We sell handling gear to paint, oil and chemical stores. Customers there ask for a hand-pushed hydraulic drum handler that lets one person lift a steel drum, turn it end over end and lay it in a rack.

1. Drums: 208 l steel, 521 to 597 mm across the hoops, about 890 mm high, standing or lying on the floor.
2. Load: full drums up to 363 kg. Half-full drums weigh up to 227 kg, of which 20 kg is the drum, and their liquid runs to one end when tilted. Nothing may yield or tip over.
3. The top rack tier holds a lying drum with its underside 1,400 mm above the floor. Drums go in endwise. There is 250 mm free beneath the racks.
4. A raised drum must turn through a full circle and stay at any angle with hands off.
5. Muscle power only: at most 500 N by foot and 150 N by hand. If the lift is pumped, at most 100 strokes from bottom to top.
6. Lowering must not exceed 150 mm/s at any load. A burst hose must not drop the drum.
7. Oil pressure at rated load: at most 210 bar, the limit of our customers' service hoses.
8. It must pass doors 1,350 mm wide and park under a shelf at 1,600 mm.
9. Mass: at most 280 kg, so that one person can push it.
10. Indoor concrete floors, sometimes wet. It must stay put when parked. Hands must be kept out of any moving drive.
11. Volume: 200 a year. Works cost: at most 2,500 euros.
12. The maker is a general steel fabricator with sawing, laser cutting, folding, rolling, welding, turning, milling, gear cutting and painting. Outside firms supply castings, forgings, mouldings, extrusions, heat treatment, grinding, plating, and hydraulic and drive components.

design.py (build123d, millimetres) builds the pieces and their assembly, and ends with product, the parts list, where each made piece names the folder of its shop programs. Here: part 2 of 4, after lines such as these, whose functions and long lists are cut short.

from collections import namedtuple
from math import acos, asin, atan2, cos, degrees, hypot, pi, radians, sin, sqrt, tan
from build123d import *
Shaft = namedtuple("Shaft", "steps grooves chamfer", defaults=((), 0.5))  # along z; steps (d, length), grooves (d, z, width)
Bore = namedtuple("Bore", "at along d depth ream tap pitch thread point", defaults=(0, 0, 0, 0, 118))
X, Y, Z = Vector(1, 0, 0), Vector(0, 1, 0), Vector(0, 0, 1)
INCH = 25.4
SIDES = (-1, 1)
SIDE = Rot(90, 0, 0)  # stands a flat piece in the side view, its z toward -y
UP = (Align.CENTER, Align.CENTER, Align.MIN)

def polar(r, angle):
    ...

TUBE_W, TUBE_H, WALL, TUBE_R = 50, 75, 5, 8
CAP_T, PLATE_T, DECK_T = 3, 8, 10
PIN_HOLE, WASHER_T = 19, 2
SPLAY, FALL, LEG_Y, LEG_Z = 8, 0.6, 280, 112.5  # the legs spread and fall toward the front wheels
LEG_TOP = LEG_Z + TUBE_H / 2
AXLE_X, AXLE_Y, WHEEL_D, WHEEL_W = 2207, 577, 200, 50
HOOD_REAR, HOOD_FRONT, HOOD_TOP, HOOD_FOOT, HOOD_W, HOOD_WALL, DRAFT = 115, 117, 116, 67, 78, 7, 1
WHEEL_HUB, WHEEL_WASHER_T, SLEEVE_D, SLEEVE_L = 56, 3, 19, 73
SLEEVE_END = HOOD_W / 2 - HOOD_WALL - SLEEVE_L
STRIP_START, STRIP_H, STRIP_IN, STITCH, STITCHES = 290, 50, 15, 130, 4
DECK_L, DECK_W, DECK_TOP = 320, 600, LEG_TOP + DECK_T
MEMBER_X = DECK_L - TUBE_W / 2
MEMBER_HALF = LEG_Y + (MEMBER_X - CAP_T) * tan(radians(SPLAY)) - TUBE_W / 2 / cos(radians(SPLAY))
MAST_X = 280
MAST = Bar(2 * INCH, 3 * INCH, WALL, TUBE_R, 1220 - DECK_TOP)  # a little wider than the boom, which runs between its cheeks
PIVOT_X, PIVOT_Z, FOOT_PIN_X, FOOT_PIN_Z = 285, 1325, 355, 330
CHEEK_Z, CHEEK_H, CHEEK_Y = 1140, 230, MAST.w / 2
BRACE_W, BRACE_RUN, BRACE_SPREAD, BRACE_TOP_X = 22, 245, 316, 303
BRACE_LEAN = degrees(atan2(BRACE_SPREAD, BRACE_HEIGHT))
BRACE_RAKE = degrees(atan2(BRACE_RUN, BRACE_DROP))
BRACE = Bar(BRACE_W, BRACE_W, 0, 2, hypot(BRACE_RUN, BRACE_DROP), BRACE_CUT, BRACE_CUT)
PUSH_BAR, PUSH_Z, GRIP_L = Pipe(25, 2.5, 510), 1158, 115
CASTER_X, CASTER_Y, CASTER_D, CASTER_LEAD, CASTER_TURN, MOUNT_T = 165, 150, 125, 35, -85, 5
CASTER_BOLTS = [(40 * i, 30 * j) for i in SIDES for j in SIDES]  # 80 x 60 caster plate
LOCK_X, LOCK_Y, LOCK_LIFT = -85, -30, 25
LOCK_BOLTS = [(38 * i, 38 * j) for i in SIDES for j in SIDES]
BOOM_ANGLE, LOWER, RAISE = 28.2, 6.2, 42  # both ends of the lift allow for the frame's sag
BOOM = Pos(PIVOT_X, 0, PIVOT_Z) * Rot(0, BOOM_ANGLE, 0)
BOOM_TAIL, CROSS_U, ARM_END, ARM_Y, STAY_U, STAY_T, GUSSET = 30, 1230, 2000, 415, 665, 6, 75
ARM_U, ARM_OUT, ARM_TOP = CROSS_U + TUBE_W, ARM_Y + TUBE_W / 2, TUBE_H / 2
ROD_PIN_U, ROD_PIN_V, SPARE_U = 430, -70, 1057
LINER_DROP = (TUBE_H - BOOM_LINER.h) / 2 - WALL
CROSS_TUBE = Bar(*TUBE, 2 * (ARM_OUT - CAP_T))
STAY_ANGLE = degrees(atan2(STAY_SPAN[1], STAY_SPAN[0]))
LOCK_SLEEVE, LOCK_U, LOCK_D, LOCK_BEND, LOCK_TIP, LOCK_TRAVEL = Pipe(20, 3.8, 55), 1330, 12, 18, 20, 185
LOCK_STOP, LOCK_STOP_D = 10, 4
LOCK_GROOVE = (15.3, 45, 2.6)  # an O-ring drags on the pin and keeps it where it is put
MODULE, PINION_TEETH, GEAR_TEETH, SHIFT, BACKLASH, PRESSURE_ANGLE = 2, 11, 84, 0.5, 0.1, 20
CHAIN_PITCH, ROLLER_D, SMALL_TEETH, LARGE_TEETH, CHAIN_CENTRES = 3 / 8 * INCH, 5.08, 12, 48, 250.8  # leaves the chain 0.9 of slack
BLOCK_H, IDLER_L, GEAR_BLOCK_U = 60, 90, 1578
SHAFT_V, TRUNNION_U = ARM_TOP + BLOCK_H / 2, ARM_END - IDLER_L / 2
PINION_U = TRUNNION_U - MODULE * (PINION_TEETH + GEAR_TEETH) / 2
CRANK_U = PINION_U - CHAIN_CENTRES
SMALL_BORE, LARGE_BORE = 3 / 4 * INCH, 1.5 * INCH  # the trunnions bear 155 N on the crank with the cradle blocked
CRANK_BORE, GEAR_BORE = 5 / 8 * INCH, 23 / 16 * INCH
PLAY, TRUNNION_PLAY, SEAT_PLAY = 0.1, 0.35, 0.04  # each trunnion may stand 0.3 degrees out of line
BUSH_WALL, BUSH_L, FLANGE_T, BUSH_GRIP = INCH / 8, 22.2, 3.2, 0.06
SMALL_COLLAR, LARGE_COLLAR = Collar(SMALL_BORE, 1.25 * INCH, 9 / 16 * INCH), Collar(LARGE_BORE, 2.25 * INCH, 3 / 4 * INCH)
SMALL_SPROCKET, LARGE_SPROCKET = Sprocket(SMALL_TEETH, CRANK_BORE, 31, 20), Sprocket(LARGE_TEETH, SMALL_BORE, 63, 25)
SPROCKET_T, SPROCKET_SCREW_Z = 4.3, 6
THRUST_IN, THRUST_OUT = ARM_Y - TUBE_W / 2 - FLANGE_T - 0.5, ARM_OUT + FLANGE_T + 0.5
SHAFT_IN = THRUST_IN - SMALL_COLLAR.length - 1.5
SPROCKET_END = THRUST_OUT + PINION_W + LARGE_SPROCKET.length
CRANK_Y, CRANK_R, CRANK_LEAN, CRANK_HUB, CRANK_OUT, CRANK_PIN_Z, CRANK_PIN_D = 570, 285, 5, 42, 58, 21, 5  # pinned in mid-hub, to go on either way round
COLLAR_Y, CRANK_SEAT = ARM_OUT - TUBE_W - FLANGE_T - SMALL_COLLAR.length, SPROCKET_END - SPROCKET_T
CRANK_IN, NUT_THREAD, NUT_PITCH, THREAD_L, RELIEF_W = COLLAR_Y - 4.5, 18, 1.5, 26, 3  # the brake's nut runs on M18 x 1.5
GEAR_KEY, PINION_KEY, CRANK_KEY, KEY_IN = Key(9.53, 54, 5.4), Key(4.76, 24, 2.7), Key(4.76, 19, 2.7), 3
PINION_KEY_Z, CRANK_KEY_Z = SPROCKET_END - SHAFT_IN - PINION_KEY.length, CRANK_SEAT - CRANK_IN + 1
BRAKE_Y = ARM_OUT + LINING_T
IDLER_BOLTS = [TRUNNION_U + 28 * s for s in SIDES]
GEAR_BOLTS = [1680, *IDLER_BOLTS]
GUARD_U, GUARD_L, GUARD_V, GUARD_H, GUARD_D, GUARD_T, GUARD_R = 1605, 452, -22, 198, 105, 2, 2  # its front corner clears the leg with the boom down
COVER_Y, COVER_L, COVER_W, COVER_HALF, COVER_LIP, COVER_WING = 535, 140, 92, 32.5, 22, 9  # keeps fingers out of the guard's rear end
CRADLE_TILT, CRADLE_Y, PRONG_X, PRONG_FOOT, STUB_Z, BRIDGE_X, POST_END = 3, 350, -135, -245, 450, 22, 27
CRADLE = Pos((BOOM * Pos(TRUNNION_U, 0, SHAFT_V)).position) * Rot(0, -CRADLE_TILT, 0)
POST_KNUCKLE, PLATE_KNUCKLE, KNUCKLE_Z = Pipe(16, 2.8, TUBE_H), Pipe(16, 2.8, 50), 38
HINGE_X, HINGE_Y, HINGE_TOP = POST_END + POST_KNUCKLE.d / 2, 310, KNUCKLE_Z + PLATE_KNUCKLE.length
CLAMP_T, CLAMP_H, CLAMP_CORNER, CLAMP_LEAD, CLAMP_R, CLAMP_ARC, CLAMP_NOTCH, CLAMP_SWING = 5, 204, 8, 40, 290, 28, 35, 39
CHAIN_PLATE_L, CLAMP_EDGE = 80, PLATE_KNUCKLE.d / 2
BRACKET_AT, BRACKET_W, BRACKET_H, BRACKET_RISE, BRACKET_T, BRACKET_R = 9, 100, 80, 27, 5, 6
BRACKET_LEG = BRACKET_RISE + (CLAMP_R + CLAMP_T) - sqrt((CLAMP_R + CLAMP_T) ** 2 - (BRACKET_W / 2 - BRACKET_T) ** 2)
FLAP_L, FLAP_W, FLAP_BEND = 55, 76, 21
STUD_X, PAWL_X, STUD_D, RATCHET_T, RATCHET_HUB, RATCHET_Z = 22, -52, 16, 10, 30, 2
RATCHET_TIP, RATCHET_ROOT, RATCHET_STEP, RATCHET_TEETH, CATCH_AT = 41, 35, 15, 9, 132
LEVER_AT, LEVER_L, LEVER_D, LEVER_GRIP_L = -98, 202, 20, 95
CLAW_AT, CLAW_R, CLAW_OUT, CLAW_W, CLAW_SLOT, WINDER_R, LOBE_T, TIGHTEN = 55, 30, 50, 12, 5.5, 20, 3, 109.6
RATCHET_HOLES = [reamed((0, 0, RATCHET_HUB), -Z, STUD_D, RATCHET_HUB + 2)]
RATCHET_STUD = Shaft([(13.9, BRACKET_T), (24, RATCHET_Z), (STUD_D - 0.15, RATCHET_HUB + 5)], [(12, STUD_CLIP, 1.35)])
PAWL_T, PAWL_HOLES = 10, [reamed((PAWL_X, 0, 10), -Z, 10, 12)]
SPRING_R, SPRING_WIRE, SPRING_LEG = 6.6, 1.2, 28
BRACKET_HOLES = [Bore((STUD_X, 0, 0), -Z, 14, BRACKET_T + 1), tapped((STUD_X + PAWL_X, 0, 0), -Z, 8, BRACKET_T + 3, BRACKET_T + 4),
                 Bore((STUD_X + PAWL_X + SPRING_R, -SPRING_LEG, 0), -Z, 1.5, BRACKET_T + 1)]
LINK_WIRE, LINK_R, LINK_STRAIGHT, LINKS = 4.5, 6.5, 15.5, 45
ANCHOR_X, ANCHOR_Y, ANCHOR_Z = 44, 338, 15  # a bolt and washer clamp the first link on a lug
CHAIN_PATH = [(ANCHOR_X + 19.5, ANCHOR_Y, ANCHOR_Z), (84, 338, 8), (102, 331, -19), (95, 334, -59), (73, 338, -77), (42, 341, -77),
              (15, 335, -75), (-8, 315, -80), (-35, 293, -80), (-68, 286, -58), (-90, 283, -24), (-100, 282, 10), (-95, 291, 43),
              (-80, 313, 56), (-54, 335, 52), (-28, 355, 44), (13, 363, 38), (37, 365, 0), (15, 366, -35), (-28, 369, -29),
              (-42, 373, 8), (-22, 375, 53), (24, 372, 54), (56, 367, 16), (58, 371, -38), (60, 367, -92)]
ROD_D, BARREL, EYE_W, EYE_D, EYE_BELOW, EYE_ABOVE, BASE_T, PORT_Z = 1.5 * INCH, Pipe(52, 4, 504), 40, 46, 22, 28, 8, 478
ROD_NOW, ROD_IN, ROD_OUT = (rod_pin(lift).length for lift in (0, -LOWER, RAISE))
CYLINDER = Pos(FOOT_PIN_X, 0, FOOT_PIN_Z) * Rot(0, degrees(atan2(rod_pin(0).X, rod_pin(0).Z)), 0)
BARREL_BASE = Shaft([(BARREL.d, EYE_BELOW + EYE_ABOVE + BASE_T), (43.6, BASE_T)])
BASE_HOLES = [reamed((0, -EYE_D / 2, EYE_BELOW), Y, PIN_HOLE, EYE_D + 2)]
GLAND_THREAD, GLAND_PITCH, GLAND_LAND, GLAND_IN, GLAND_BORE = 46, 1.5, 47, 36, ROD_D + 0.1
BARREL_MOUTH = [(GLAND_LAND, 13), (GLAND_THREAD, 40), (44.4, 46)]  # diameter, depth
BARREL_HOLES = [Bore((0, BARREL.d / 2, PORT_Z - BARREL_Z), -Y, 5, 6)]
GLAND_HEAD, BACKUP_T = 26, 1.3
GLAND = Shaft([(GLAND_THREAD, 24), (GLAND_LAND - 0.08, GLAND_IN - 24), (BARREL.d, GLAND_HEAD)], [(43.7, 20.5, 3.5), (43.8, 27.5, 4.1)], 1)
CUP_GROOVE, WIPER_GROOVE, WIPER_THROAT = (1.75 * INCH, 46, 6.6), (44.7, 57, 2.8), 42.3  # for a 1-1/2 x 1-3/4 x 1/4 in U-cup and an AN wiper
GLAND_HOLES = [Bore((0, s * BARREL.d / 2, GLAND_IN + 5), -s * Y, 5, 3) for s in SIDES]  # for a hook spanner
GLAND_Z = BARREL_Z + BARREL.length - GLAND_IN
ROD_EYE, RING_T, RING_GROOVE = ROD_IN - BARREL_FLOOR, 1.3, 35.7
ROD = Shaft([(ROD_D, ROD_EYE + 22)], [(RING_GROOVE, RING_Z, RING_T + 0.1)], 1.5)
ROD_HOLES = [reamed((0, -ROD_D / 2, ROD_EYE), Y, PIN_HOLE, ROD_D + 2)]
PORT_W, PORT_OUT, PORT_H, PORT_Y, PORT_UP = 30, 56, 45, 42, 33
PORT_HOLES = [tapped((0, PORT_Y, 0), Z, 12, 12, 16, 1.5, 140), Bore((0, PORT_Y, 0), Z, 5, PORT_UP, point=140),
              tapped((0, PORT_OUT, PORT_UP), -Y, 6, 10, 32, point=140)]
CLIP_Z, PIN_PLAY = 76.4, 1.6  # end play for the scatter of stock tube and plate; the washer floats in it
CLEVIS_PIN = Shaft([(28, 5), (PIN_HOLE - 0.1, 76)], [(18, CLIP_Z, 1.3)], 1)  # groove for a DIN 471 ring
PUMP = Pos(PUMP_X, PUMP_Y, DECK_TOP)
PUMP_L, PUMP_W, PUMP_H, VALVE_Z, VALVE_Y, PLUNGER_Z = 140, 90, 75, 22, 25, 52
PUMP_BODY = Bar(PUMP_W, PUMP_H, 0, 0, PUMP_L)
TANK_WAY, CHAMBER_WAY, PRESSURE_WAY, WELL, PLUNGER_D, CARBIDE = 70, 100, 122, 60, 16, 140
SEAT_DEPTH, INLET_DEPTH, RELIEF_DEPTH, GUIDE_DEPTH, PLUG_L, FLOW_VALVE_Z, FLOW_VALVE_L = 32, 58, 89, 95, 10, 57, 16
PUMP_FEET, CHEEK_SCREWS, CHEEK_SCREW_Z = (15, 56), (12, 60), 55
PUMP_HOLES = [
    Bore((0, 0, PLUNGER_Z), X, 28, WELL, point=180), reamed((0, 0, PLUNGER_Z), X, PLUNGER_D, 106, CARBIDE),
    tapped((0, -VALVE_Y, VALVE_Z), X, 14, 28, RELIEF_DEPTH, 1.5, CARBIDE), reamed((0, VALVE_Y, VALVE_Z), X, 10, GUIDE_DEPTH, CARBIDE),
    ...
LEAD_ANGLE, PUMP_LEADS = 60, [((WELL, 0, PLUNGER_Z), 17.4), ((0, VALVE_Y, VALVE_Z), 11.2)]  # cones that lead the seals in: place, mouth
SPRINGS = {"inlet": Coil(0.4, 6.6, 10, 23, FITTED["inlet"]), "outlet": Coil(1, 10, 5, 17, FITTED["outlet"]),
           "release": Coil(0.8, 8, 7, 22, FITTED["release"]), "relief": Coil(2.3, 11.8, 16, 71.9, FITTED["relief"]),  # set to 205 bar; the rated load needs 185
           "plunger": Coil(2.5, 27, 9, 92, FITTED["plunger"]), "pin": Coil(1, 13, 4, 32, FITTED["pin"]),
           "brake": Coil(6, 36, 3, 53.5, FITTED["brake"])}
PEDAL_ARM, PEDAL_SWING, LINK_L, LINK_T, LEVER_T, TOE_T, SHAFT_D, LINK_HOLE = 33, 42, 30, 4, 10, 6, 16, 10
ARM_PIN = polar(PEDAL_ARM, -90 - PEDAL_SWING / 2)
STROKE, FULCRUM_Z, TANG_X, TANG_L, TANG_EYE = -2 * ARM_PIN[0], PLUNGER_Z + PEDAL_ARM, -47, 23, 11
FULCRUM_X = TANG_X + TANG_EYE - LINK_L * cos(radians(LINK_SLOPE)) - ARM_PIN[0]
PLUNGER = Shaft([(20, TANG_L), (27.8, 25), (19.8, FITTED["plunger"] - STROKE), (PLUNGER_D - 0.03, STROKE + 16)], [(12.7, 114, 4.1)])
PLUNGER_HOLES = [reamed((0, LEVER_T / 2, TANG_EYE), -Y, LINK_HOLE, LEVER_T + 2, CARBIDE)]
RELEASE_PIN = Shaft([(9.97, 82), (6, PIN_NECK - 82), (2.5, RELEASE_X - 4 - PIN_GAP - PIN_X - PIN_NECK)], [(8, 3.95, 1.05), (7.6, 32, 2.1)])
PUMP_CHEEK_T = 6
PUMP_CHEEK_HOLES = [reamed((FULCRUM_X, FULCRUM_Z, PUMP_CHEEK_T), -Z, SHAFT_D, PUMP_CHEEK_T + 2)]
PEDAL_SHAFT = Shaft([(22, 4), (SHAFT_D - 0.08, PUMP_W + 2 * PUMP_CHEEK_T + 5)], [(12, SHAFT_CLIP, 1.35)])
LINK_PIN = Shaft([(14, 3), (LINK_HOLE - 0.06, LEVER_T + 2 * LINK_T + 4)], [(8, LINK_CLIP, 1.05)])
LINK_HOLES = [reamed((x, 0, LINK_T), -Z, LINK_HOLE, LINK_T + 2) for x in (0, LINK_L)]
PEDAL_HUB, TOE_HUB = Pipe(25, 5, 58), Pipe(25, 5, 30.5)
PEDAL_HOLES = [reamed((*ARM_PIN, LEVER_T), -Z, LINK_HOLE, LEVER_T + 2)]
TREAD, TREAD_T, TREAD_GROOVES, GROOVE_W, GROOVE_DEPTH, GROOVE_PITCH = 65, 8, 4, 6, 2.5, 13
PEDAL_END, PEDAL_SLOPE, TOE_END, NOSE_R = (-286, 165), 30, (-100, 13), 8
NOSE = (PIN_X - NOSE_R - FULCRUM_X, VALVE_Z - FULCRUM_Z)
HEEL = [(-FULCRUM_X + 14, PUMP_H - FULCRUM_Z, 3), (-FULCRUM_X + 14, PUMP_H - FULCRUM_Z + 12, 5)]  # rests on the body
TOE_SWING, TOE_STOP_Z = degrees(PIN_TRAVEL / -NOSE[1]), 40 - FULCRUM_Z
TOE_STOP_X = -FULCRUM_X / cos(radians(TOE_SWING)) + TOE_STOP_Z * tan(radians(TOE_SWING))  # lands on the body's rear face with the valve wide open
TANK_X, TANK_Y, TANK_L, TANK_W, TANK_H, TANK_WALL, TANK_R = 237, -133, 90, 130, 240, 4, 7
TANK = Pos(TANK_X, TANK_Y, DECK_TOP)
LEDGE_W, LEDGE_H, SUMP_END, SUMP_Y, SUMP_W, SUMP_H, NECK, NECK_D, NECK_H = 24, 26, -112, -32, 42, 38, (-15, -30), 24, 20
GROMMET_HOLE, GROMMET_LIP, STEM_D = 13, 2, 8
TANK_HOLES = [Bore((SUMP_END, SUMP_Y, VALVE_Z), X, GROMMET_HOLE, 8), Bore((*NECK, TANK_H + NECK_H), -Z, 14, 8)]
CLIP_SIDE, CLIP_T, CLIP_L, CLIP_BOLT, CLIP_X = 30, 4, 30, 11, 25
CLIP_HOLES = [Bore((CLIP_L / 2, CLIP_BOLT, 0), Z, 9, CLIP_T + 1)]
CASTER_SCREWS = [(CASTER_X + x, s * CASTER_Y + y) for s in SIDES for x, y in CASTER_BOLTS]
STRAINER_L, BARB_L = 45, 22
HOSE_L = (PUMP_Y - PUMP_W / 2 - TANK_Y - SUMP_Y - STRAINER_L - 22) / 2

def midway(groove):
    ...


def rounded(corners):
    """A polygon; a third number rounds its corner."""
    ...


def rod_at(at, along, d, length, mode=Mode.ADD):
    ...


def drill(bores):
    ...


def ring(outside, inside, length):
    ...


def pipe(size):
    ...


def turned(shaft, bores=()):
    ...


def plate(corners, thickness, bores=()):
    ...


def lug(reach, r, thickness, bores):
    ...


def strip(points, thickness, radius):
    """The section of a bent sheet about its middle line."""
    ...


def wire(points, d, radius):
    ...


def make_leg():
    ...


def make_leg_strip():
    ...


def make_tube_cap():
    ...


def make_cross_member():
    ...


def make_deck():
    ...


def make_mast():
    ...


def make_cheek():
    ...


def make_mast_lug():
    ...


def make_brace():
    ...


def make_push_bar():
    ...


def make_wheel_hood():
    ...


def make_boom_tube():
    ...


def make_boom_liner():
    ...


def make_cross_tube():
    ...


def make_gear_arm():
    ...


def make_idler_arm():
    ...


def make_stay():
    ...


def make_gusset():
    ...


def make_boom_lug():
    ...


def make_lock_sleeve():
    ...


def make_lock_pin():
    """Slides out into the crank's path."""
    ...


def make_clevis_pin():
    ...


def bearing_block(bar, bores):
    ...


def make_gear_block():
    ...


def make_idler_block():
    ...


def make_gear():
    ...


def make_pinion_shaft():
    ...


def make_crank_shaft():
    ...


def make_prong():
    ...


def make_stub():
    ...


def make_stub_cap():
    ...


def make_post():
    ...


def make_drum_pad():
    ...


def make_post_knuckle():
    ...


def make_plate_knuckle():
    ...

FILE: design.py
def make_chain_lug():
    return lug(ANCHOR_X - POST_END, 11, PLATE_T, [Bore((0, 0, 0), Z, 8.4, PLATE_T)])


def clamp_outline(length, notch):
    """A clamp plate in the flat, from its hinge edge: relieved for the bolt's head and nut, and notched round the post."""
    half = [(notch, KNUCKLE_Z + 0.5), (0, KNUCKLE_Z + 0.5), (0, HINGE_TOP - 1), (4, HINGE_TOP - 1), (4, CLAMP_H / 2, CLAMP_CORNER), (length, CLAMP_H / 2, CLAMP_CORNER)]
    return rounded([*[(x, -y, *r) for x, y, *r in half], *reversed(half)])


def make_chain_plate():
    with BuildPart() as wing:
        extrude(clamp_outline(CHAIN_PLATE_L, 1.5), CLAMP_T, dir=Z)
    return wing.part


def make_ratchet_plate():
    """Flat at the hinge, then rolled to the drum; its hollow side is +z."""
    with BuildPart() as wing:
        extrude(clamp_outline(2 * CLAMP_LEAD, CLAMP_NOTCH), CLAMP_T, dir=Z)
        split(bisect_by=Plane.YZ.offset(CLAMP_LEAD), keep=Keep.BOTTOM)
        revolve(wing.faces().sort_by(Axis.X)[-1], Axis((CLAMP_LEAD, 0, CLAMP_R + CLAMP_T), -Y), CLAMP_ARC)
        fillet(wing.faces().sort_by(Axis.X)[-1].edges().sort_by(SortBy.LENGTH)[:2], CLAMP_CORNER)
    return wing.part


def make_ratchet_bracket():
    """A channel with a pointed flap; z = 0 is the face that carries the ratchet."""
    half, side = BRACKET_T / 2, (BRACKET_W - BRACKET_T) / 2
    hinge = Axis((0, -BRACKET_H / 2, -BRACKET_T - BRACKET_R), X)
    with BuildPart() as bracket:
        with BuildSketch(Plane.XZ):
            add(strip([(-side, -BRACKET_LEG), (-side, -half), (side, -half), (side, -BRACKET_LEG)], BRACKET_T, BRACKET_R))
        extrude(amount=BRACKET_H / 2, both=True)
        with BuildSketch(Plane.XZ.offset(BRACKET_H / 2)), Locations((0, -half)):
            Rectangle(FLAP_W, BRACKET_T)
        revolve(axis=hinge, revolution_arc=FLAP_BEND)
        add(plate(flap_outline(-BRACKET_H / 2), BRACKET_T).moved(Pos(-Z * BRACKET_T)).rotate(hinge, FLAP_BEND))
        drill(BRACKET_HOLES)
    return bracket.part


def flap_outline(root):
    return [(FLAP_W / 2, root), (-FLAP_W / 2, root), (-8, root - FLAP_L, 4), (8, root - FLAP_L, 4)]


def make_ratchet_stud():
    return turned(RATCHET_STUD)


def ratchet_casting():
    """Toothed wheel, winding hub, lever, a claw whose slot takes a chain link on edge, and a smooth lobe that keeps the chain off the teeth."""
    faces = [CATCH_AT + 0.8 - RATCHET_STEP * k for k in reversed(range(-1, RATCHET_TEETH - 1))]
    teeth = [polar(r, a + lag) for a in faces for r, lag in ((RATCHET_ROOT, 0), (RATCHET_TIP, 0), (RATCHET_TIP, 2))]
    lever, claw = Vector(*polar(1, LEVER_AT)), Plane.XY.offset(RATCHET_T).rotated((0, 0, CLAW_AT))
    with BuildPart() as ratchet:
        with BuildSketch():
            Circle(RATCHET_ROOT - 0.2)
            Polygon(*teeth, polar(RATCHET_ROOT - 0.5, faces[-1] + RATCHET_STEP), (0, 0), align=None)
        extrude(amount=RATCHET_T)
        Cylinder(WINDER_R, RATCHET_HUB, align=UP)
        with BuildSketch(claw):
            add(rounded([(0, CLAW_W / 2), polar(RATCHET_ROOT - 1, LEVER_AT - CLAW_AT), (*polar(44, -118), 30), (*polar(44, -75), 30),
                         (*polar(58, -28), 20), (CLAW_OUT, -CLAW_W / 2), (CLAW_OUT, CLAW_W / 2, 2)]))
        extrude(amount=LOBE_T)
        with BuildSketch(claw):
            for start, end in ((WINDER_R - 5, CLAW_R - CLAW_SLOT / 2), (CLAW_R + CLAW_SLOT / 2, CLAW_OUT)):
                with Locations(((start + end) / 2, 0)):
                    RectangleRounded(end - start, CLAW_W, 2)
        extrude(amount=RATCHET_HUB - RATCHET_T)
        with BuildSketch(Plane.XY.offset(RATCHET_T).rotated((0, 0, LEVER_AT))):
            Polygon((0, -14), (34, -9), (90, -3), (90, 3), (34, 9), (0, 14), align=None)
        extrude(amount=RATCHET_HUB - RATCHET_T - 3)
        split(bisect_by=Plane(lever * 90 + Z * LEVER_D, z_dir=Z * 7 + lever), keep=Keep.BOTTOM)
        rod_at(lever * 26 + Z * RATCHET_T, lever, LEVER_D - 0.4, LEVER_L - 26)
    return ratchet.part


def make_ratchet():
    with BuildPart() as ratchet:
        add(ratchet_casting())
        drill(RATCHET_HOLES)
    return ratchet.part


PAWL_BACK = [polar(58, 160), polar(55, 140)]


def make_pawl():
    """Drawn about the ratchet's centre: it hooks over a tooth, and has a thumb to lift it by."""
    with BuildPart() as pawl:
        with BuildSketch():
            add(rounded([polar(RATCHET_ROOT + 0.8, CATCH_AT), polar(42.5, CATCH_AT), (*polar(44, 152), 10), polar(46, 174), polar(60, 176),
                         (*PAWL_BACK[0], 10), (*PAWL_BACK[1], 6), (*polar(62, 128), 3), (*polar(59, 119), 3), (*polar(43, 120), 2)][::-1]))
            with Locations((PAWL_X, 0)):
                Circle(10)
        extrude(amount=PAWL_T, dir=Z)
        drill(PAWL_HOLES)
    return pawl.part


# Cylinder

def make_barrel():
    with BuildPart() as barrel:
        add(pipe(BARREL))
        for d, depth in BARREL_MOUTH:
            rod_at((0, 0, BARREL.length), -Z, d, depth, Mode.SUBTRACT)
        with Locations((0, 0, BARREL.length - 2)):
            Cone(GLAND_LAND / 2, GLAND_LAND / 2 + 0.7, 2, align=UP, mode=Mode.SUBTRACT)
        drill(BARREL_HOLES)
    return barrel.part


def make_barrel_base():
    with BuildPart() as base:
        add(turned(BARREL_BASE))
        with BuildSketch():
            Circle(BARREL.d)
            Rectangle(EYE_W, EYE_D, mode=Mode.SUBTRACT)
        extrude(amount=EYE_BELOW + EYE_ABOVE, mode=Mode.SUBTRACT)
        drill(BASE_HOLES)
    return base.part


def make_port_block():
    with BuildPart() as block:
        with BuildSketch():
            Rectangle(PORT_W, PORT_OUT, align=(Align.CENTER, Align.MIN))
            Circle(BARREL.d / 2, mode=Mode.SUBTRACT)
        extrude(amount=PORT_H)
        drill(PORT_HOLES)
    return block.part

def make_gland():
    with BuildPart() as gland:
        add(turned(GLAND, GLAND_HOLES))
        Hole(GLAND_BORE / 2)
        for d, z, width in (CUP_GROOVE, WIPER_GROOVE, (WIPER_THROAT, WIPER_GROOVE[1], GLAND_HEAD)):
            rod_at((0, 0, z), Z, d, width, Mode.SUBTRACT)
    return gland.part


def make_rod():
    return turned(ROD, ROD_HOLES)


# Pump and reservoir

def make_pump_body():
    """Tank way, inlet ball, plunger chamber, outlet ball, pressure way. The relief valve vents the chamber, so the load never stands on it."""
    with BuildPart() as body:
        add(bearing_block(PUMP_BODY, PUMP_HOLES))
        for at, mouth in PUMP_LEADS:
            with Locations(Plane(at, z_dir=X)):
                Cone(mouth / 2, 0, mouth / 2 / tan(radians(LEAD_ANGLE / 2)), align=UP, mode=Mode.SUBTRACT)
    return body.part

def make_pump_cheek():
    front = CHEEK_SCREWS[1] + 14
    with BuildPart() as cheek:
        with BuildSketch():
            add(rounded([(-5, CHEEK_SCREW_Z - 16, 8), (front, CHEEK_SCREW_Z - 16, 8), (front, PUMP_H, 8),
                         (FULCRUM_X - 20, FULCRUM_Z + 22, 14), (FULCRUM_X - 20, FULCRUM_Z - 14, 14)]))
            with Locations(*[(x, CHEEK_SCREW_Z) for x in CHEEK_SCREWS]):
                Circle(4.2, mode=Mode.SUBTRACT)
        extrude(amount=PUMP_CHEEK_T)
        drill(PUMP_CHEEK_HOLES)
    return cheek.part


def make_plunger():
    with BuildPart() as plunger:
        add(turned(PLUNGER))
        with BuildSketch():
            Circle(15)
            Rectangle(30, LEVER_T, mode=Mode.SUBTRACT)
        extrude(amount=TANG_L, mode=Mode.SUBTRACT)
        drill(PLUNGER_HOLES)
    return plunger.part


def make_release_pin():
    return turned(RELEASE_PIN)


def make_pedal_shaft():
    return turned(PEDAL_SHAFT)


def make_link():
    with BuildPart() as link:
        with BuildSketch(), Locations((LINK_L / 2, 0)):
            SlotCenterToCenter(LINK_L, 20)
        extrude(amount=LINK_T)
        drill(LINK_HOLES)
    return link.part


def make_link_pin():
    return turned(LINK_PIN)


def lever(corners, eye, eye_r, thickness, bores=()):
    """A foot lever about its hub, with a heel that stops it on the pump body and an arm that reaches down."""
    with BuildPart() as piece:
        with BuildSketch():
            add(rounded([*HEEL, *corners]))
            Circle(23)
            with Locations(eye):
                Circle(eye_r)
            add(rounded([(-17, 0), (eye[0] - eye_r + 1, eye[1]), (eye[0] + eye_r - 1, eye[1]), (14, 0)]))
            Circle(PEDAL_HUB.d / 2 + 0.15, mode=Mode.SUBTRACT)
        extrude(amount=thickness)
        drill(bores)
    return piece.part


def make_pedal_lever():
    seat = [Vector(PEDAL_END) + polar(r, -PEDAL_SLOPE) for r in (22, -22)]
    return lever([(0, 19), (-150, 52, 60), (seat[0].X, seat[0].Y), (seat[1].X, seat[1].Y, 3), (-165, 24, 80), (-20, HEEL[0][1], 20)],
                 ARM_PIN, 12, LEVER_T, PEDAL_HOLES)


def make_toe_lever():
    x, z = TOE_END
    with BuildPart() as piece:
        add(lever([(0, 14), (x + 40, z, 10), (x - 25, z, 3), (x - 25, z - 12, 3), (-20, HEEL[0][1], 20)], NOSE, NOSE_R, TOE_T))
        extrude(rounded([(5, -20), (NOSE[0], TOE_STOP_Z - 6), (TOE_STOP_X, TOE_STOP_Z), (TOE_STOP_X - 0.5, TOE_STOP_Z + 9)]), TOE_T, dir=Z)
    return piece.part


def make_pedal_hub():
    return ring(PEDAL_HUB.d, SHAFT_D, PEDAL_HUB.length)


def make_toe_hub():
    return ring(TOE_HUB.d, SHAFT_D, TOE_HUB.length)


def make_tread():
    with BuildPart() as tread:
        with BuildSketch():
            RectangleRounded(TREAD, TREAD, 6)
        extrude(amount=TREAD_T)
        with BuildSketch(Plane.XY.offset(TREAD_T)), GridLocations(GROOVE_PITCH, 0, TREAD_GROOVES, 1):
            Rectangle(GROOVE_W, TREAD)
        extrude(amount=-GROOVE_DEPTH, mode=Mode.SUBTRACT)
    return tread.part


def make_spring(name):
    coil = SPRINGS[name]
    return ring(coil.outer, coil.outer - 2 * coil.wire, coil.fitted)


def tank_outside():
    half = [(TANK_W / 2 + LEDGE_W, 0, 9), (TANK_W / 2 + LEDGE_W, LEDGE_H, 9), (TANK_W / 2, LEDGE_H, 4), (TANK_W / 2, TANK_H, 12)]
    with BuildPart() as sump:
        with Locations((SUMP_END / 2, SUMP_Y, VALVE_Z + 5)):
            Box(-SUMP_END, SUMP_W, SUMP_H)
        fillet(sump.edges(), TANK_R)
    with BuildPart() as tank:
        with BuildSketch(Plane.YZ):
            add(rounded([*half, *[(-y, z, r) for y, z, r in reversed(half)]]))
        extrude(amount=TANK_L / 2, both=True)
        fillet([edge for end in (0, -1) for edge in tank.faces().sort_by(Axis.X)[end].edges()], TANK_R)
        add(sump.part)
        rod_at((*NECK, TANK_H), Z, NECK_D, NECK_H)
        fillet(tank.edges().sort_by(Axis.Z)[-1], 5)
    return tank.part


def make_reservoir():
    outside = tank_outside()
    with BuildPart() as tank:
        add(outside)
        add(offset(outside, -TANK_WALL, mode=Mode.PRIVATE), mode=Mode.SUBTRACT)
        drill(TANK_HOLES)
    return tank.part


def make_tank_clip():
    with BuildPart() as clip:
        with BuildSketch(Plane.YZ):
            Polygon((0, 0), (CLIP_SIDE, 0), (CLIP_SIDE, CLIP_T), (CLIP_T, CLIP_T), (CLIP_T, CLIP_SIDE), (0, CLIP_SIDE), align=None)
        extrude(amount=CLIP_L)
        drill(CLIP_HOLES)
    return clip.part


# Bought parts

HEXAGON = {6: (10, 4), 8: (13, 5.3), 10: (16, 6.4), 12: (18, 7.5), 18: (27, 11.5)}  # across flats, height of a bolt's head
LOCKNUT = {8: (6.8, 9.2), 10: (8.4, 11.4), 12: (10.8, 14.4)}


def hexagon(across, z, height):
    with BuildSketch(Plane.XY.offset(z)) as section:
        RegularPolygon(across / 2, 6, major_radius=False)
    extrude(section.sketch, height)


def make_bolt(d, length):
    with BuildPart() as bolt:
        hexagon(HEXAGON[d][0], 0, HEXAGON[d][1])
        rod_at((0, 0, 0), -Z, d, length)
    return bolt.part


def make_nut(d, height):
    with BuildPart() as nut:
        hexagon(HEXAGON[d][0], 0, height)
        Hole(d / 2)
    return nut.part


def make_locknut(d):
    with BuildPart() as nut:
        hexagon(HEXAGON[d][0], 0, LOCKNUT[d][0])
        Cylinder(HEXAGON[d][0] / 2 - 0.5, LOCKNUT[d][1], align=UP)
        Hole(d / 2)
    return nut.part


def make_plug(d, length):
    """A headless screw with a hexagon socket, from z = 0 down."""
    with BuildPart() as plug:
        rod_at((0, 0, 0), -Z, d, length)
        with BuildSketch():
            RegularPolygon(d / 4, 6, major_radius=False)
        extrude(amount=-0.4 * length, mode=Mode.SUBTRACT)
    return plug.part


def make_flow_valve():
    """Lets the cradle down at 100 mm/s whatever its load, and passes freely when lifting. Its spool is not drawn"""
    with BuildPart() as valve:
        add(make_plug(12, FLOW_VALVE_L))
        Hole(2)
    return valve.part


def make_strainer():
    """A screen between two hose barbs; the screen is not drawn"""
    return turned(Shaft([(10, BARB_L), (26, STRAINER_L), (10, BARB_L)], chamfer=1), [Bore((0, 0, 0), Z, 6, STRAINER_L + 2 * BARB_L)]).moved(Pos(-Z * BARB_L))


def make_cap_screw(d, length):
    with BuildPart() as screw:
        Cylinder(0.8 * d, d, align=UP)
        rod_at((0, 0, 0), -Z, d, length)
        with BuildSketch(Plane.XY.offset(d)):
            RegularPolygon(0.4 * d, 6, major_radius=False)
        extrude(amount=-d / 2, mode=Mode.SUBTRACT)
    return screw.part


def make_clip(groove, outside, thickness, mouth=0.85):
    with BuildPart() as clip:
        add(ring(outside, groove, thickness))
        Box(outside, mouth * groove, thickness, align=(Align.MIN, Align.CENTER, Align.MIN), mode=Mode.SUBTRACT)
    return clip.part


def make_o_ring(bore, cord):
    return Torus((bore + cord) / 2, cord / 2)


def seal(section):
    with BuildPart() as piece:
        with BuildSketch(Plane.XZ):
            Polygon(*section, align=None)
        revolve(axis=Axis.Z)
    return piece.part


def make_u_cup():
    """Its lips point down toward the oil, and are drawn free."""
    rod, groove, high = ROD_D / 2, CUP_GROOVE[0] / 2, INCH / 4
    return seal([(rod + 0.1, 0), (rod + 0.1, -3), (rod - 0.3, 0.8 - high), (rod + 0.6, -high), ((rod + groove) / 2, -3.5),
                 (groove - 0.6, -high), (groove + 0.3, 0.8 - high), (groove - 0.1, -3), (groove - 0.1, 0)])


def make_wiper():
    rod, groove, throat, flange = ROD_D / 2, WIPER_GROOVE[0] / 2, WIPER_THROAT / 2, WIPER_GROOVE[2]
    return seal([(rod + 0.4, 0), (groove, 0), (groove, flange), (throat - 0.1, flange), (throat - 0.1, 5), (rod + 0.3, 7), (rod - 0.35, 7), (rod + 0.4, flange)])


def make_grip(bore, d, length, ribs):
    with BuildPart() as grip:
        Cylinder(d / 2, length, align=UP)
        fillet(grip.edges().sort_by(Axis.Z)[-1], 5)
        for k in range(1, ribs + 1):
            with Locations((0, 0, k * (length - 6) / (ribs + 1))):
                Torus(d / 2 + 0.6, 1.6, mode=Mode.SUBTRACT)
        rod_at((0, 0, 0), Z, bore, length - 3, Mode.SUBTRACT)
    return grip.part


def make_wheel(d, hub, bore):
    half = [(bore / 2, hub / 2), (20, hub / 2), (22, 10), (d / 2 - 22, 10), (d / 2 - 18, WHEEL_W / 2), (d / 2, WHEEL_W / 2, 6)]
    with BuildPart() as wheel:
        with BuildSketch(Plane.XZ):
            add(rounded([*[(r, -z, *edge) for r, z, *edge in half], *reversed(half)]))
        revolve(axis=Axis.Z)
    return wheel.part


def mount(size, bolts, hole):
    """The top plate of a caster or floor lock, hanging from z = 0."""
    with BuildSketch() as top:
        RectangleRounded(*size, 8)
        with Locations(*bolts):
            Circle(hole / 2, mode=Mode.SUBTRACT)
    extrude(top.sketch, -MOUNT_T)


def make_caster_plate():
    with BuildPart() as top:
        mount((100, 85), CASTER_BOLTS, 9)
        rod_at((0, 0, 0), -Z, 70, 14)
    return top.part


def make_caster_fork():
    axle = CASTER_D / 2 - LEG_TOP
    with BuildPart() as fork:
        with BuildSketch(Plane.XZ):
            add(rounded([(-26, -14), (CASTER_LEAD - 14, axle - 16, 10), (CASTER_LEAD + 20, axle - 16, 10), (26, -14)]))
        extrude(amount=31, both=True)
        with Locations((0, 0, -19)):
            Box(CASTER_D, 55, CASTER_D, align=(Align.CENTER, Align.CENTER, Align.MAX), mode=Mode.SUBTRACT)
        rod_at((CASTER_LEAD, -36, axle), Y, 12, 72)
    return fork.part


def make_floor_lock():
    """Its pedal and over-centre link are drawn fixed"""
    with BuildPart() as housing:
        mount((100, 100), LOCK_BOLTS, 11)
        rod_at((0, 0, 0), -Z, 42, LEG_TOP - LOCK_LIFT - 10)
        with BuildSketch(Plane.XZ):
            Polygon((-18, -100), (-18, -85), (-62, -50), (-90, -50), (-90, -56), (-66, -56), align=None)
        extrude(amount=18, both=True)
        rod_at((0, 0, -10), -Z, 30, LEG_TOP, Mode.SUBTRACT)
    return housing.part


def make_floor_pad():
    return turned(Shaft([(140, 10), (30, LEG_TOP - LOCK_LIFT - 20)], chamfer=2))


def make_bush(bore):
    with BuildPart() as bush:
        rod_at((0, 0, 0), Z, bore + 4 * BUSH_WALL, FLANGE_T)
        rod_at((0, 0, 0), -Z, bore + 2 * BUSH_WALL + BUSH_GRIP, BUSH_L)
        Hole(bore / 2)
    return bush.part


def make_collar(size):
    return turned(Shaft([(size.d, size.length)]), [Bore((0, 0, 0), Z, size.bore, size.length), Bore((0, 0, size.length / 2), X, 8, size.d)])


def make_key(key):
    with BuildPart() as piece:
        with BuildSketch(Plane((-key.depth, 0, key.length / 2), x_dir=Z, z_dir=X)):
            SlotOverall(key.length, key.w)
        extrude(amount=key.w)
    return piece.part


def pitch_radius(teeth):
    return CHAIN_PITCH / 2 / sin(pi / teeth)


def make_sprocket(size):
    """Keyed toward +x, with set screws toward +y and -x."""
    r = pitch_radius(size.teeth)
    with BuildPart() as sprocket:
        with BuildSketch(Plane.XY.offset(size.length - SPROCKET_T)):
            Circle(r + 2.4)
            with PolarLocations(r, size.teeth):
                Circle(ROLLER_D / 2 + 0.05, mode=Mode.SUBTRACT)
                Polygon((-1.2, -2.2), (3, -4.6), (3, 4.6), (-1.2, 2.2), align=None, mode=Mode.SUBTRACT)
        extrude(amount=SPROCKET_T)
        Cylinder(size.hub / 2, size.length - SPROCKET_T - 4.5, align=UP)
        Cylinder(min(size.hub / 2, r - 4.8), size.length, align=UP)
        with BuildSketch():
            Circle(size.bore / 2)
            Rectangle(size.bore / 2 + 2.3, CRANK_KEY.w, align=(Align.MIN, Align.CENTER))
        extrude(amount=size.length, mode=Mode.SUBTRACT)
        for along in (Y, -X):
            rod_at((0, 0, SPROCKET_SCREW_Z), along, 6, size.hub, Mode.SUBTRACT)
    return sprocket.part


def make_roller_chain():
    """About the small sprocket."""
    small, large = pitch_radius(SMALL_TEETH), pitch_radius(LARGE_TEETH)
    leave = 90 + degrees(asin((large - small) / CHAIN_CENTRES))
    wrap = [Vector(polar(large, 360 / LARGE_TEETH * k)) + X * CHAIN_CENTRES for k in range(14)]
    last = Vector(polar(small, 120))
    half = [*wrap, *[wrap[-1] + (last - wrap[-1]) * k / 26 for k in range(1, 27)], Vector(polar(small, 150)), -X * small]
    with BuildPart() as chain:
        with BuildSketch(Plane.XY.offset(2.4), Plane.XY.offset(-5.9)):
            for out, mode in ((4.3, Mode.ADD), (-4.3, Mode.SUBTRACT)):
                (x0, y0), (x1, y1) = polar(small + out, leave), polar(large + out, leave)
                with BuildLine():
                    ThreePointArc((x0, y0), (-small - out, 0), (x0, -y0))
                    ThreePointArc((x1 + CHAIN_CENTRES, y1), (CHAIN_CENTRES + large + out, 0), (x1 + CHAIN_CENTRES, -y1))
                    for s in SIDES:
                        Line((x0, s * y0), (x1 + CHAIN_CENTRES, s * y1))
                make_face(mode=mode)
        extrude(amount=3.5, dir=Z)
        with Locations(*half, *[(p.X, -p.Y) for p in half[1:-1]]):
            Cylinder(ROLLER_D / 2, 6)
    return chain.part


def make_chain_link():
    with BuildSketch() as loop:
        SlotCenterToCenter(LINK_STRAIGHT, 2 * LINK_R)
    with BuildPart() as link:
        with BuildSketch(Plane.YZ), Locations((LINK_R, 0)):
            Circle(LINK_WIRE / 2)
        sweep(path=loop.wire())
    return link.part


def chain_places():
    """The binder chain as it is stowed round the far post and trunnion, every other link turned square."""
    path, flat, places = Spline(*CHAIN_PATH), Z, []
    nodes = [path @ 0 - X * 23, *[path @ (k / (LINKS - 1)) for k in range(LINKS)]]
    for k, (start, end) in enumerate(zip(nodes, nodes[1:])):
        along = (end - start).normalized()
        flat = (flat - along * flat.dot(along)).normalized()
        places.append(CRADLE * Plane((start + end) / 2, x_dir=along, z_dir=flat).location * Rot(90 * (k % 2), 0, 0))
    return places


def make_fitting(thread, across, height, tail=None, bore=0):
    """A screwed fitting: thread (d, length) below z = 0, then a hexagon, then a tail (d, length)."""
    with BuildPart() as fitting:
        rod_at((0, 0, 0), -Z, *thread)
        hexagon(across, 0, height)
        if tail:
            rod_at((0, 0, height), Z, *tail)
        if bore:
            Hole(bore / 2)
    return fitting.part


def make_elbow(stem, height, tail, barb=0):
    """Stem (d, length) below z = 0; the tail (d, length) leaves along x at that height."""
    with BuildPart() as elbow:
        rod_at((0, 0, 0), -Z, *stem)
        if barb:
            with Locations((0, 0, -stem[1])):
                Cone(stem[0] / 2 - 0.4, barb / 2, 4, align=UP)
        Cylinder(10, height + 9, align=UP)
        fillet(elbow.edges().sort_by(Axis.Z)[-1], 3)
        rod_at((0, 0, height), X, tail[0], tail[1] + 10)
        rod_at((0, 0, height + 3), -Z, 5.5, height + stem[1] + 3, Mode.SUBTRACT)
        rod_at((0, 0, height), X, 5.4, tail[1] + 10, Mode.SUBTRACT)
    return elbow.part


def make_grommet():
    """Squeezed by a seventh between the tank's wall and the elbow's stem."""
    body = Shaft([(GROMMET_HOLE + 2, GROMMET_LIP), (GROMMET_HOLE + 0.4, TANK_WALL), (GROMMET_HOLE + 5, GROMMET_LIP)], chamfer=0.2)
    return turned(body, [Bore((0, 0, 0), Z, STEM_D - 0.4, 9)]).moved(Pos(-Z * (TANK_WALL + GROMMET_LIP)))


def make_breather():
    with BuildPart() as breather:
        Cylinder(NECK_D / 2 + 2, 15, align=UP)
        fillet(breather.edges().sort_by(Axis.Z)[-1], 3)
        rod_at((0, 0, 0), Z, NECK_D - 1.1, 12, Mode.SUBTRACT)
        Hole(1)
    return breather.part


def make_pawl_screw():
    with BuildPart() as screw:
        rod_at((0, 0, 0), -Z, 8, 13)
        Cylinder(4.97, 20, align=UP)
        with Locations((0, 0, 27)):
            add(make_plug(16, 7))
    return screw.part


def make_pawl_spring():
    """One leg stands in the bracket; the other is wound up against the pawl's back."""
    low, high = PAWL_T + 1.2, PAWL_T + 6.4
    first, second = map(Vector, PAWL_BACK)
    tip = (first + second) / 2 + (second - first).normalized().rotate(Axis.Z, 90) * 0.3
    with BuildPart() as spring:
        with Locations((PAWL_X, 0, low - 0.8)):
            add(ring(2 * SPRING_R + 1.4, 2 * SPRING_R - 1.4, high - low + 1.6))
        x = PAWL_X + SPRING_R
        add(wire([(x, 0, low), (x, -SPRING_LEG, low), (x, -SPRING_LEG, -BRACKET_T)], SPRING_WIRE, 2))
        add(wire([(PAWL_X - SPRING_R, 1, high), tip + Z * high, tip + Z * 3], SPRING_WIRE, 2))
    return spring.part


if __name__ == "__main__":
    SIDEWAYS, FLIP = Rot(0, 90, 0), Rot(180, 0, 0)  # z to +x; z to -z
    UPRIGHT, ACROSS = Rot(0, -90, 0), Rot(0, 0, 90)  # a bar along z; a bar along y

    def facing(side):
        """Turns z toward that side."""
        return Rot(-90 * side, 0, 0)

    def beside(frame, x, y, z):
        """A place on the crank's side, y from the middle, with z pointing outboard."""
        return frame * Pos(x, -y, z) * SIDE

    def pair(frame, x, y, z, thickness):
        """The places of two flat pieces, y either side of the middle."""
        return [frame * Pos(x, -y, z) * SIDE, frame * Pos(x, y + thickness, z) * SIDE]

    WORLD = Location()
    legs = [Pos(CAP_T, s * LEG_Y, LEG_Z) * Rot(0, 0, s * SPLAY) * Rot(0, FALL, 0) for s in SIDES]
    axles = [Pos(AXLE_X, s * AXLE_Y, WHEEL_D / 2) * SIDE for s in SIDES]
    casters = [Pos(CASTER_X, s * CASTER_Y, LEG_TOP) for s in SIDES]
    forks = [place * Rot(0, 0, CASTER_TURN) for place in casters]
    caster_axles = [place * Pos(CASTER_LEAD, 0, CASTER_D / 2 - LEG_TOP) * SIDE for place in forks]
    caster_seats = [Pos(x, y, LEG_TOP - MOUNT_T) * FLIP for x, y in CASTER_SCREWS]
    floor_lock = Pos(LOCK_X, LOCK_Y, LEG_TOP)
    push_bar = Pos(MAST_X - MAST.h / 2 - PUSH_BAR.d / 2, 0, PUSH_Z)
    brace_y = CHEEK_Y + BRACE_W / 2 / cos(radians(BRACE_LEAN))
    braces = [Pos(BRACE_TOP_X, s * brace_y, CHEEK_Z) * Rot(s * BRACE_LEAN, 0, 0) * Rot(0, 90 - BRACE_RAKE, 0) * Rot(90, 0, 0) for s in SIDES]
    braces[1] *= Pos(BRACE.length, 0, 0) * Rot(0, 0, 180)

    pins = [place * Pos(0, y + PLATE_T, 0) * SIDE for place, y in
            ((BOOM, CHEEK_Y), (Pos(FOOT_PIN_X, 0, FOOT_PIN_Z), CHEEK_Y), (BOOM * Pos(ROD_PIN_U, 0, ROD_PIN_V), TUBE_W / 2))]
    lock = beside(BOOM, LOCK_U, ARM_OUT - LOCK_SLEEVE.length, ARM_TOP + LOCK_SLEEVE.d / 2)
    lock_pin = lock * Pos(0, 0, -LOCK_TRAVEL - LOCK_STOP - LOCK_STOP_D / 2)
    crank_axis, pinion_axis, gear_axis = (beside(BOOM, u, 0, SHAFT_V) for u in (CRANK_U, PINION_U, TRUNNION_U))
    idler_axis, keyed = gear_axis * FLIP, gear_axis * Rot(0, 0, 180 / GEAR_TEETH)
    crank, brake = (crank_axis * Pos(Z * y) * Rot(0, 0, BOOM_ANGLE + CRANK_LEAN) for y in (CRANK_Y, BRAKE_Y))
    handle = crank * Pos(0, -CRANK_R, CRANK_OUT)
    collars = [(crank_axis * Pos(Z * COLLAR_Y), SMALL_COLLAR, PLAY), (pinion_axis * Pos(Z * (THRUST_IN - SMALL_COLLAR.length)), SMALL_COLLAR, PLAY),
               (idler_axis * Pos(Z * THRUST_OUT), LARGE_COLLAR, TRUNNION_PLAY)]
    sprockets = [(crank_axis * Pos(Z * (CRANK_SEAT + SMALL_SPROCKET.length)) * FLIP, SMALL_SPROCKET),
                 (pinion_axis * Pos(Z * (SPROCKET_END - LARGE_SPROCKET.length)), LARGE_SPROCKET)]
    cover = BOOM * Plane((GEAR_BLOCK_U - GUARD_T, -COVER_Y, SHAFT_V), x_dir=Y, z_dir=X).location
    hinges = [CRADLE * Pos(HINGE_X, s * HINGE_Y, 0) for s in SIDES]
    wings = [hinges[0] * Rot(0, 0, CLAMP_SWING), hinges[1]]
    plates = [place * Pos(CLAMP_EDGE, -CLAMP_T / 2, 0) * facing(1) for place in wings]
    bracket = (wings[0] * Pos(CLAMP_EDGE + CLAMP_LEAD, CLAMP_R + CLAMP_T / 2, 0) * Rot(0, 0, BRACKET_AT)
               * Pos(0, -CLAMP_R - CLAMP_T - BRACKET_RISE, 0) * SIDE)
    stud = bracket * Pos(STUD_X, 0, 0)
    lever_axis = stud * Pos(Z * (RATCHET_Z + RATCHET_T)) * Rot(0, 0, LEVER_AT) * SIDEWAYS
    anchor = CRADLE * Pos(ANCHOR_X, ANCHOR_Y, ANCHOR_Z)
    gland, rod = CYLINDER * Pos(Z * GLAND_Z), CYLINDER * Pos(Z * (ROD_NOW - ROD_EYE))
    port = CYLINDER * Pos(Z * (PORT_Z - PORT_UP))
    fuse = port * Pos(0, PORT_Y, 0) * FLIP
    pump_seats = [*[PUMP * Pos(x, 0, -DECK_T) * FLIP for x in PUMP_FEET],
                  *[PUMP * Pos(x, s * (PUMP_W / 2 + PUMP_CHEEK_T), CHEEK_SCREW_Z) * facing(s) for s in SIDES for x in CHEEK_SCREWS]]
    fulcrum = PUMP * Pos(FULCRUM_X, 0, FULCRUM_Z)
    link_pins = [fulcrum * Pos(ARM_PIN[0], 0, ARM_PIN[1]), PUMP * Pos(TANG_X + TANG_EYE, 0, PLUNGER_Z)]
    plunger = PUMP * Pos(TANG_X, 0, PLUNGER_Z) * SIDEWAYS
    middle, release, relief = (PUMP * Pos(0, y, VALVE_Z) * SIDEWAYS for y in (0, VALVE_Y, -VALVE_Y))
    suction = beside(PUMP, TANK_WAY, PUMP_W / 2, VALVE_Z)
    hoses = [suction * Pos(Z * z) for z in (9, HOSE_L + STRAINER_L + 11)]
    blinds = [PUMP * Pos(x, s * PUMP_W / 2, VALVE_Z) * facing(s) for x, s in ((CHAMBER_WAY, -1), (PRESSURE_WAY, 1))]
    outlet = PUMP * Pos(PRESSURE_WAY, 0, PUMP_H)
    bleeders = [PUMP * Pos(CHAMBER_WAY, 0, PUMP_H), port * Pos(0, PORT_OUT, PORT_UP) * facing(1)]
    tank_outlet = TANK * Pos(SUMP_END, SUMP_Y, VALVE_Z) * Rot(0, -90, 0) * Rot(0, 0, 90)

    leg, leg_strip, tube_cap, cheek, mast_lug, brace, hood = (make() for make in (
        make_leg, make_leg_strip, make_tube_cap, make_cheek, make_mast_lug, make_brace, make_wheel_hood))
    stay, gusset, boom_lug, clevis_pin, prong, stub, stub_cap, post, pad = (make() for make in (
        make_stay, make_gusset, make_boom_lug, make_clevis_pin, make_prong, make_stub, make_stub_cap, make_post, make_drum_pad))
    post_knuckle, plate_knuckle, chain_lug, chain_link, pump_cheek, link, link_pin, tread, tank_clip = (make() for make in (
        make_post_knuckle, make_plate_knuckle, make_chain_lug, make_chain_link, make_pump_cheek, make_link, make_link_pin, make_tread, make_tank_clip))
    small_bush, large_bush, set_screw = make_bush(SMALL_BORE), make_bush(LARGE_BORE), make_plug(6, 6)
    large_clip, small_clip, ball, plug = make_clip(12, 23, 1.3), make_clip(8, 16, 1), Sphere(4), make_plug(12, PLUG_L)
    lock_washer, collar_screw = ring(14.8, 8.2, WASHER_T), make_plug(8, 8)
    pin_washer, retaining_ring = ring(37, 21, 3), make_clip(18, 24, 1.2, 0.15)

    assembly = Compound(children=[
        *[place * Rot(90 + 90 * s, 0, 0) * leg for s, place in zip(SIDES, legs)],  # Leg
        *[place * Pos(STRIP_START, s * (STRIP_IN + PLATE_T / 2) + PLATE_T / 2, TUBE_H / 2) * SIDE * leg_strip for s, place in zip(SIDES, legs)],  # Leg strip
        *[place * Rot(90, -90, 0) * tube_cap for place in legs],  # Tube cap
        Pos(MEMBER_X, -MEMBER_HALF, LEG_Z) * ACROSS * make_cross_member(),  # Cross member
        Pos(Z * LEG_TOP) * make_deck(),  # Deck
        Pos(MAST_X, 0, DECK_TOP) * UPRIGHT * make_mast(),  # Mast
        *[place * cheek for place in pair(WORLD, MAST_X, CHEEK_Y, CHEEK_Z, PLATE_T)],  # Cheek
        *[place * mast_lug for place in pair(WORLD, FOOT_PIN_X, CHEEK_Y, FOOT_PIN_Z, PLATE_T)],  # Mast lug
        *[place * brace for place in braces],  # Brace
        push_bar * Pos(Y * PUSH_BAR.length / 2) * SIDE * make_push_bar(),  # Push bar
        *[push_bar * facing(s) * Pos(Z * (PUSH_BAR.length / 2 + 3 - GRIP_L)) * make_grip(PUSH_BAR.d - 0.8, 30, GRIP_L, 4) for s in SIDES],  # Push grip
        *[place * hood for place in axles],  # Wheel hood
        *[place * make_wheel(WHEEL_D, WHEEL_HUB, SLEEVE_D + 0.1) for place in axles],  # Wheel
        *[place * Pos(Z * z) * ring(37, 21, WHEEL_WASHER_T) for place in axles for z in (WHEEL_HUB / 2, -WHEEL_HUB / 2 - WHEEL_WASHER_T)],  # Wheel washer
        *[place * Pos(Z * SLEEVE_END) * ring(SLEEVE_D, 12.2, SLEEVE_L) for place in axles],  # Wheel sleeve
        *[place * Pos(Z * (SLEEVE_END - 2.5)) * ring(24, 13, 2.5) for place in axles],  # Axle washer
        *[place * Pos(Z * HOOD_W / 2) * make_bolt(12, 100) for place in axles],  # Axle bolt
        *[place * Pos(Z * (SLEEVE_END - 2.5)) * FLIP * make_locknut(12) for place in axles],  # Axle nut
        *[place * make_caster_plate() for place in casters],  # Caster plate
        *[place * make_caster_fork() for place in forks],  # Caster fork
        *[place * make_wheel(CASTER_D, 54, 12.1) for place in caster_axles],  # Caster wheel
        *[place * lock_washer for place in caster_seats],  # Lock washer
        *[place * Pos(Z * WASHER_T) * make_bolt(8, 16) for place in caster_seats],  # Caster screw
        floor_lock * make_floor_lock(),  # Floor lock
        Pos(LOCK_X, LOCK_Y, 0) * make_floor_pad(),  # Floor pad
        *[floor_lock * Pos(x, y, -MOUNT_T) * FLIP * make_bolt(10, 30) for x, y in LOCK_BOLTS],  # Floor lock bolt
        *[floor_lock * Pos(x, y, DECK_T) * make_locknut(10) for x, y in LOCK_BOLTS],  # Locknut

        BOOM * Pos(-X * BOOM_TAIL) * make_boom_tube(),  # Boom tube
        BOOM * Pos(-BOOM_TAIL, 0, -LINER_DROP) * make_boom_liner(),  # Boom liner
        BOOM * Pos(CROSS_U + TUBE_W / 2, -CROSS_TUBE.length / 2, 0) * ACROSS * make_cross_tube(),  # Cross tube
        BOOM * Pos(ARM_U, -ARM_Y, 0) * make_gear_arm(),  # Gear arm
        BOOM * Pos(ARM_U, ARM_Y, 0) * make_idler_arm(),  # Idler arm
        *[place * tube_cap for place in pair(BOOM, CROSS_U + TUBE_W / 2, CROSS_TUBE.length / 2, 0, CAP_T)],  # Tube cap
        *[BOOM * Pos(ARM_END, s * ARM_Y, 0) * Rot(90, -90, 0) * tube_cap for s in SIDES],  # Tube cap
        *[BOOM * Rot(90 - 90 * s, 0, 0) * Pos(STAY_U, TUBE_W / 2, 0) * Rot(0, 0, STAY_ANGLE) * stay for s in SIDES],  # Stay
        *[BOOM * Rot(90 + 90 * s, 0, 0) * Pos(ARM_U, TUBE_W / 2 - ARM_Y, -STAY_T / 2) * gusset for s in SIDES],  # Gusset
        *[place * Rot(0, 0, -90) * boom_lug for place in pair(BOOM, ROD_PIN_U, TUBE_W / 2, ROD_PIN_V, PLATE_T)],  # Boom lug
        lock * make_lock_sleeve(),  # Lock sleeve
        lock * Pos(Z * midway(LOCK_GROOVE)) * make_o_ring(11.5, 2),  # Lock ring
        lock_pin * make_lock_pin(),  # Lock pin
        lock_pin * Pos(-10, 0, LOCK_STOP) * SIDEWAYS * ring(LOCK_STOP_D, 2.4, 20),  # Lock stop pin
        *[place * Pos(-Z * CLEVIS_PIN.steps[0][1]) * clevis_pin for place in pins],  # Clevis pin
        *[place * Pos(Z * (2 * (CHEEK_Y + PLATE_T) + PIN_PLAY / 2)) * pin_washer for place in pins],  # Pin washer
        *[place * Pos(Z * (CLIP_Z - CLEVIS_PIN.steps[0][1])) * retaining_ring for place in pins],  # Retaining ring

        BOOM * Pos(GEAR_BLOCK_U, -ARM_Y, ARM_TOP) * make_gear_block(),  # Gear block
        BOOM * Pos(ARM_END - IDLER_L, ARM_Y, ARM_TOP) * make_idler_block(),  # Idler block
        *[BOOM * Pos(u, s * ARM_Y, ARM_TOP - WALL) * FLIP * make_cap_screw(10, 20) for s, us in zip(SIDES, (GEAR_BOLTS, IDLER_BOLTS)) for u in us],  # Block bolt
        *[crank_axis * Pos(Z * ARM_Y) * end * Pos(Z * TUBE_W / 2) * small_bush for end in (WORLD, FLIP)],  # Crank bush
        *[pinion_axis * Pos(Z * ARM_Y) * end * Pos(Z * TUBE_W / 2) * small_bush for end in (WORLD, FLIP)],  # Shaft bush
        *[axis * Pos(Z * ARM_Y) * end * Pos(Z * TUBE_W / 2) * large_bush for axis in (gear_axis, idler_axis) for end in (WORLD, FLIP)],  # Trunnion bush
        *[BOOM * Pos(u, s * ARM_Y, ARM_TOP + BLOCK_H) * make_fitting((6, 5.5), 7, 3, (6, 6), 2)
          for u, s in ((PINION_U, -1), (TRUNNION_U, -1), (TRUNNION_U, 1))],  # Grease nipple
        crank_axis * Pos(Z * CRANK_IN) * make_crank_shaft(),  # Crank shaft
        crank_axis * Pos(Z * (COLLAR_Y - 1.2)) * retaining_ring,  # Retaining ring
        pinion_axis * Pos(Z * SHAFT_IN) * make_pinion_shaft(),  # Pinion shaft
        keyed * Pos(Z * THRUST_OUT) * make_gear(),  # Gear
        keyed * Pos(GEAR_BORE / 2, 0, THRUST_OUT + KEY_IN) * make_key(GEAR_KEY),  # Gear key
        crank_axis * Pos(CRANK_BORE / 2, 0, CRANK_IN + CRANK_KEY_Z) * make_key(CRANK_KEY),  # Crank key
        pinion_axis * Pos(SMALL_BORE / 2, 0, SHAFT_IN + PINION_KEY_Z) * make_key(PINION_KEY),  # Pinion key
        sprockets[0][0] * make_sprocket(SMALL_SPROCKET),  # Small sprocket
        sprockets[1][0] * make_sprocket(LARGE_SPROCKET),  # Large sprocket
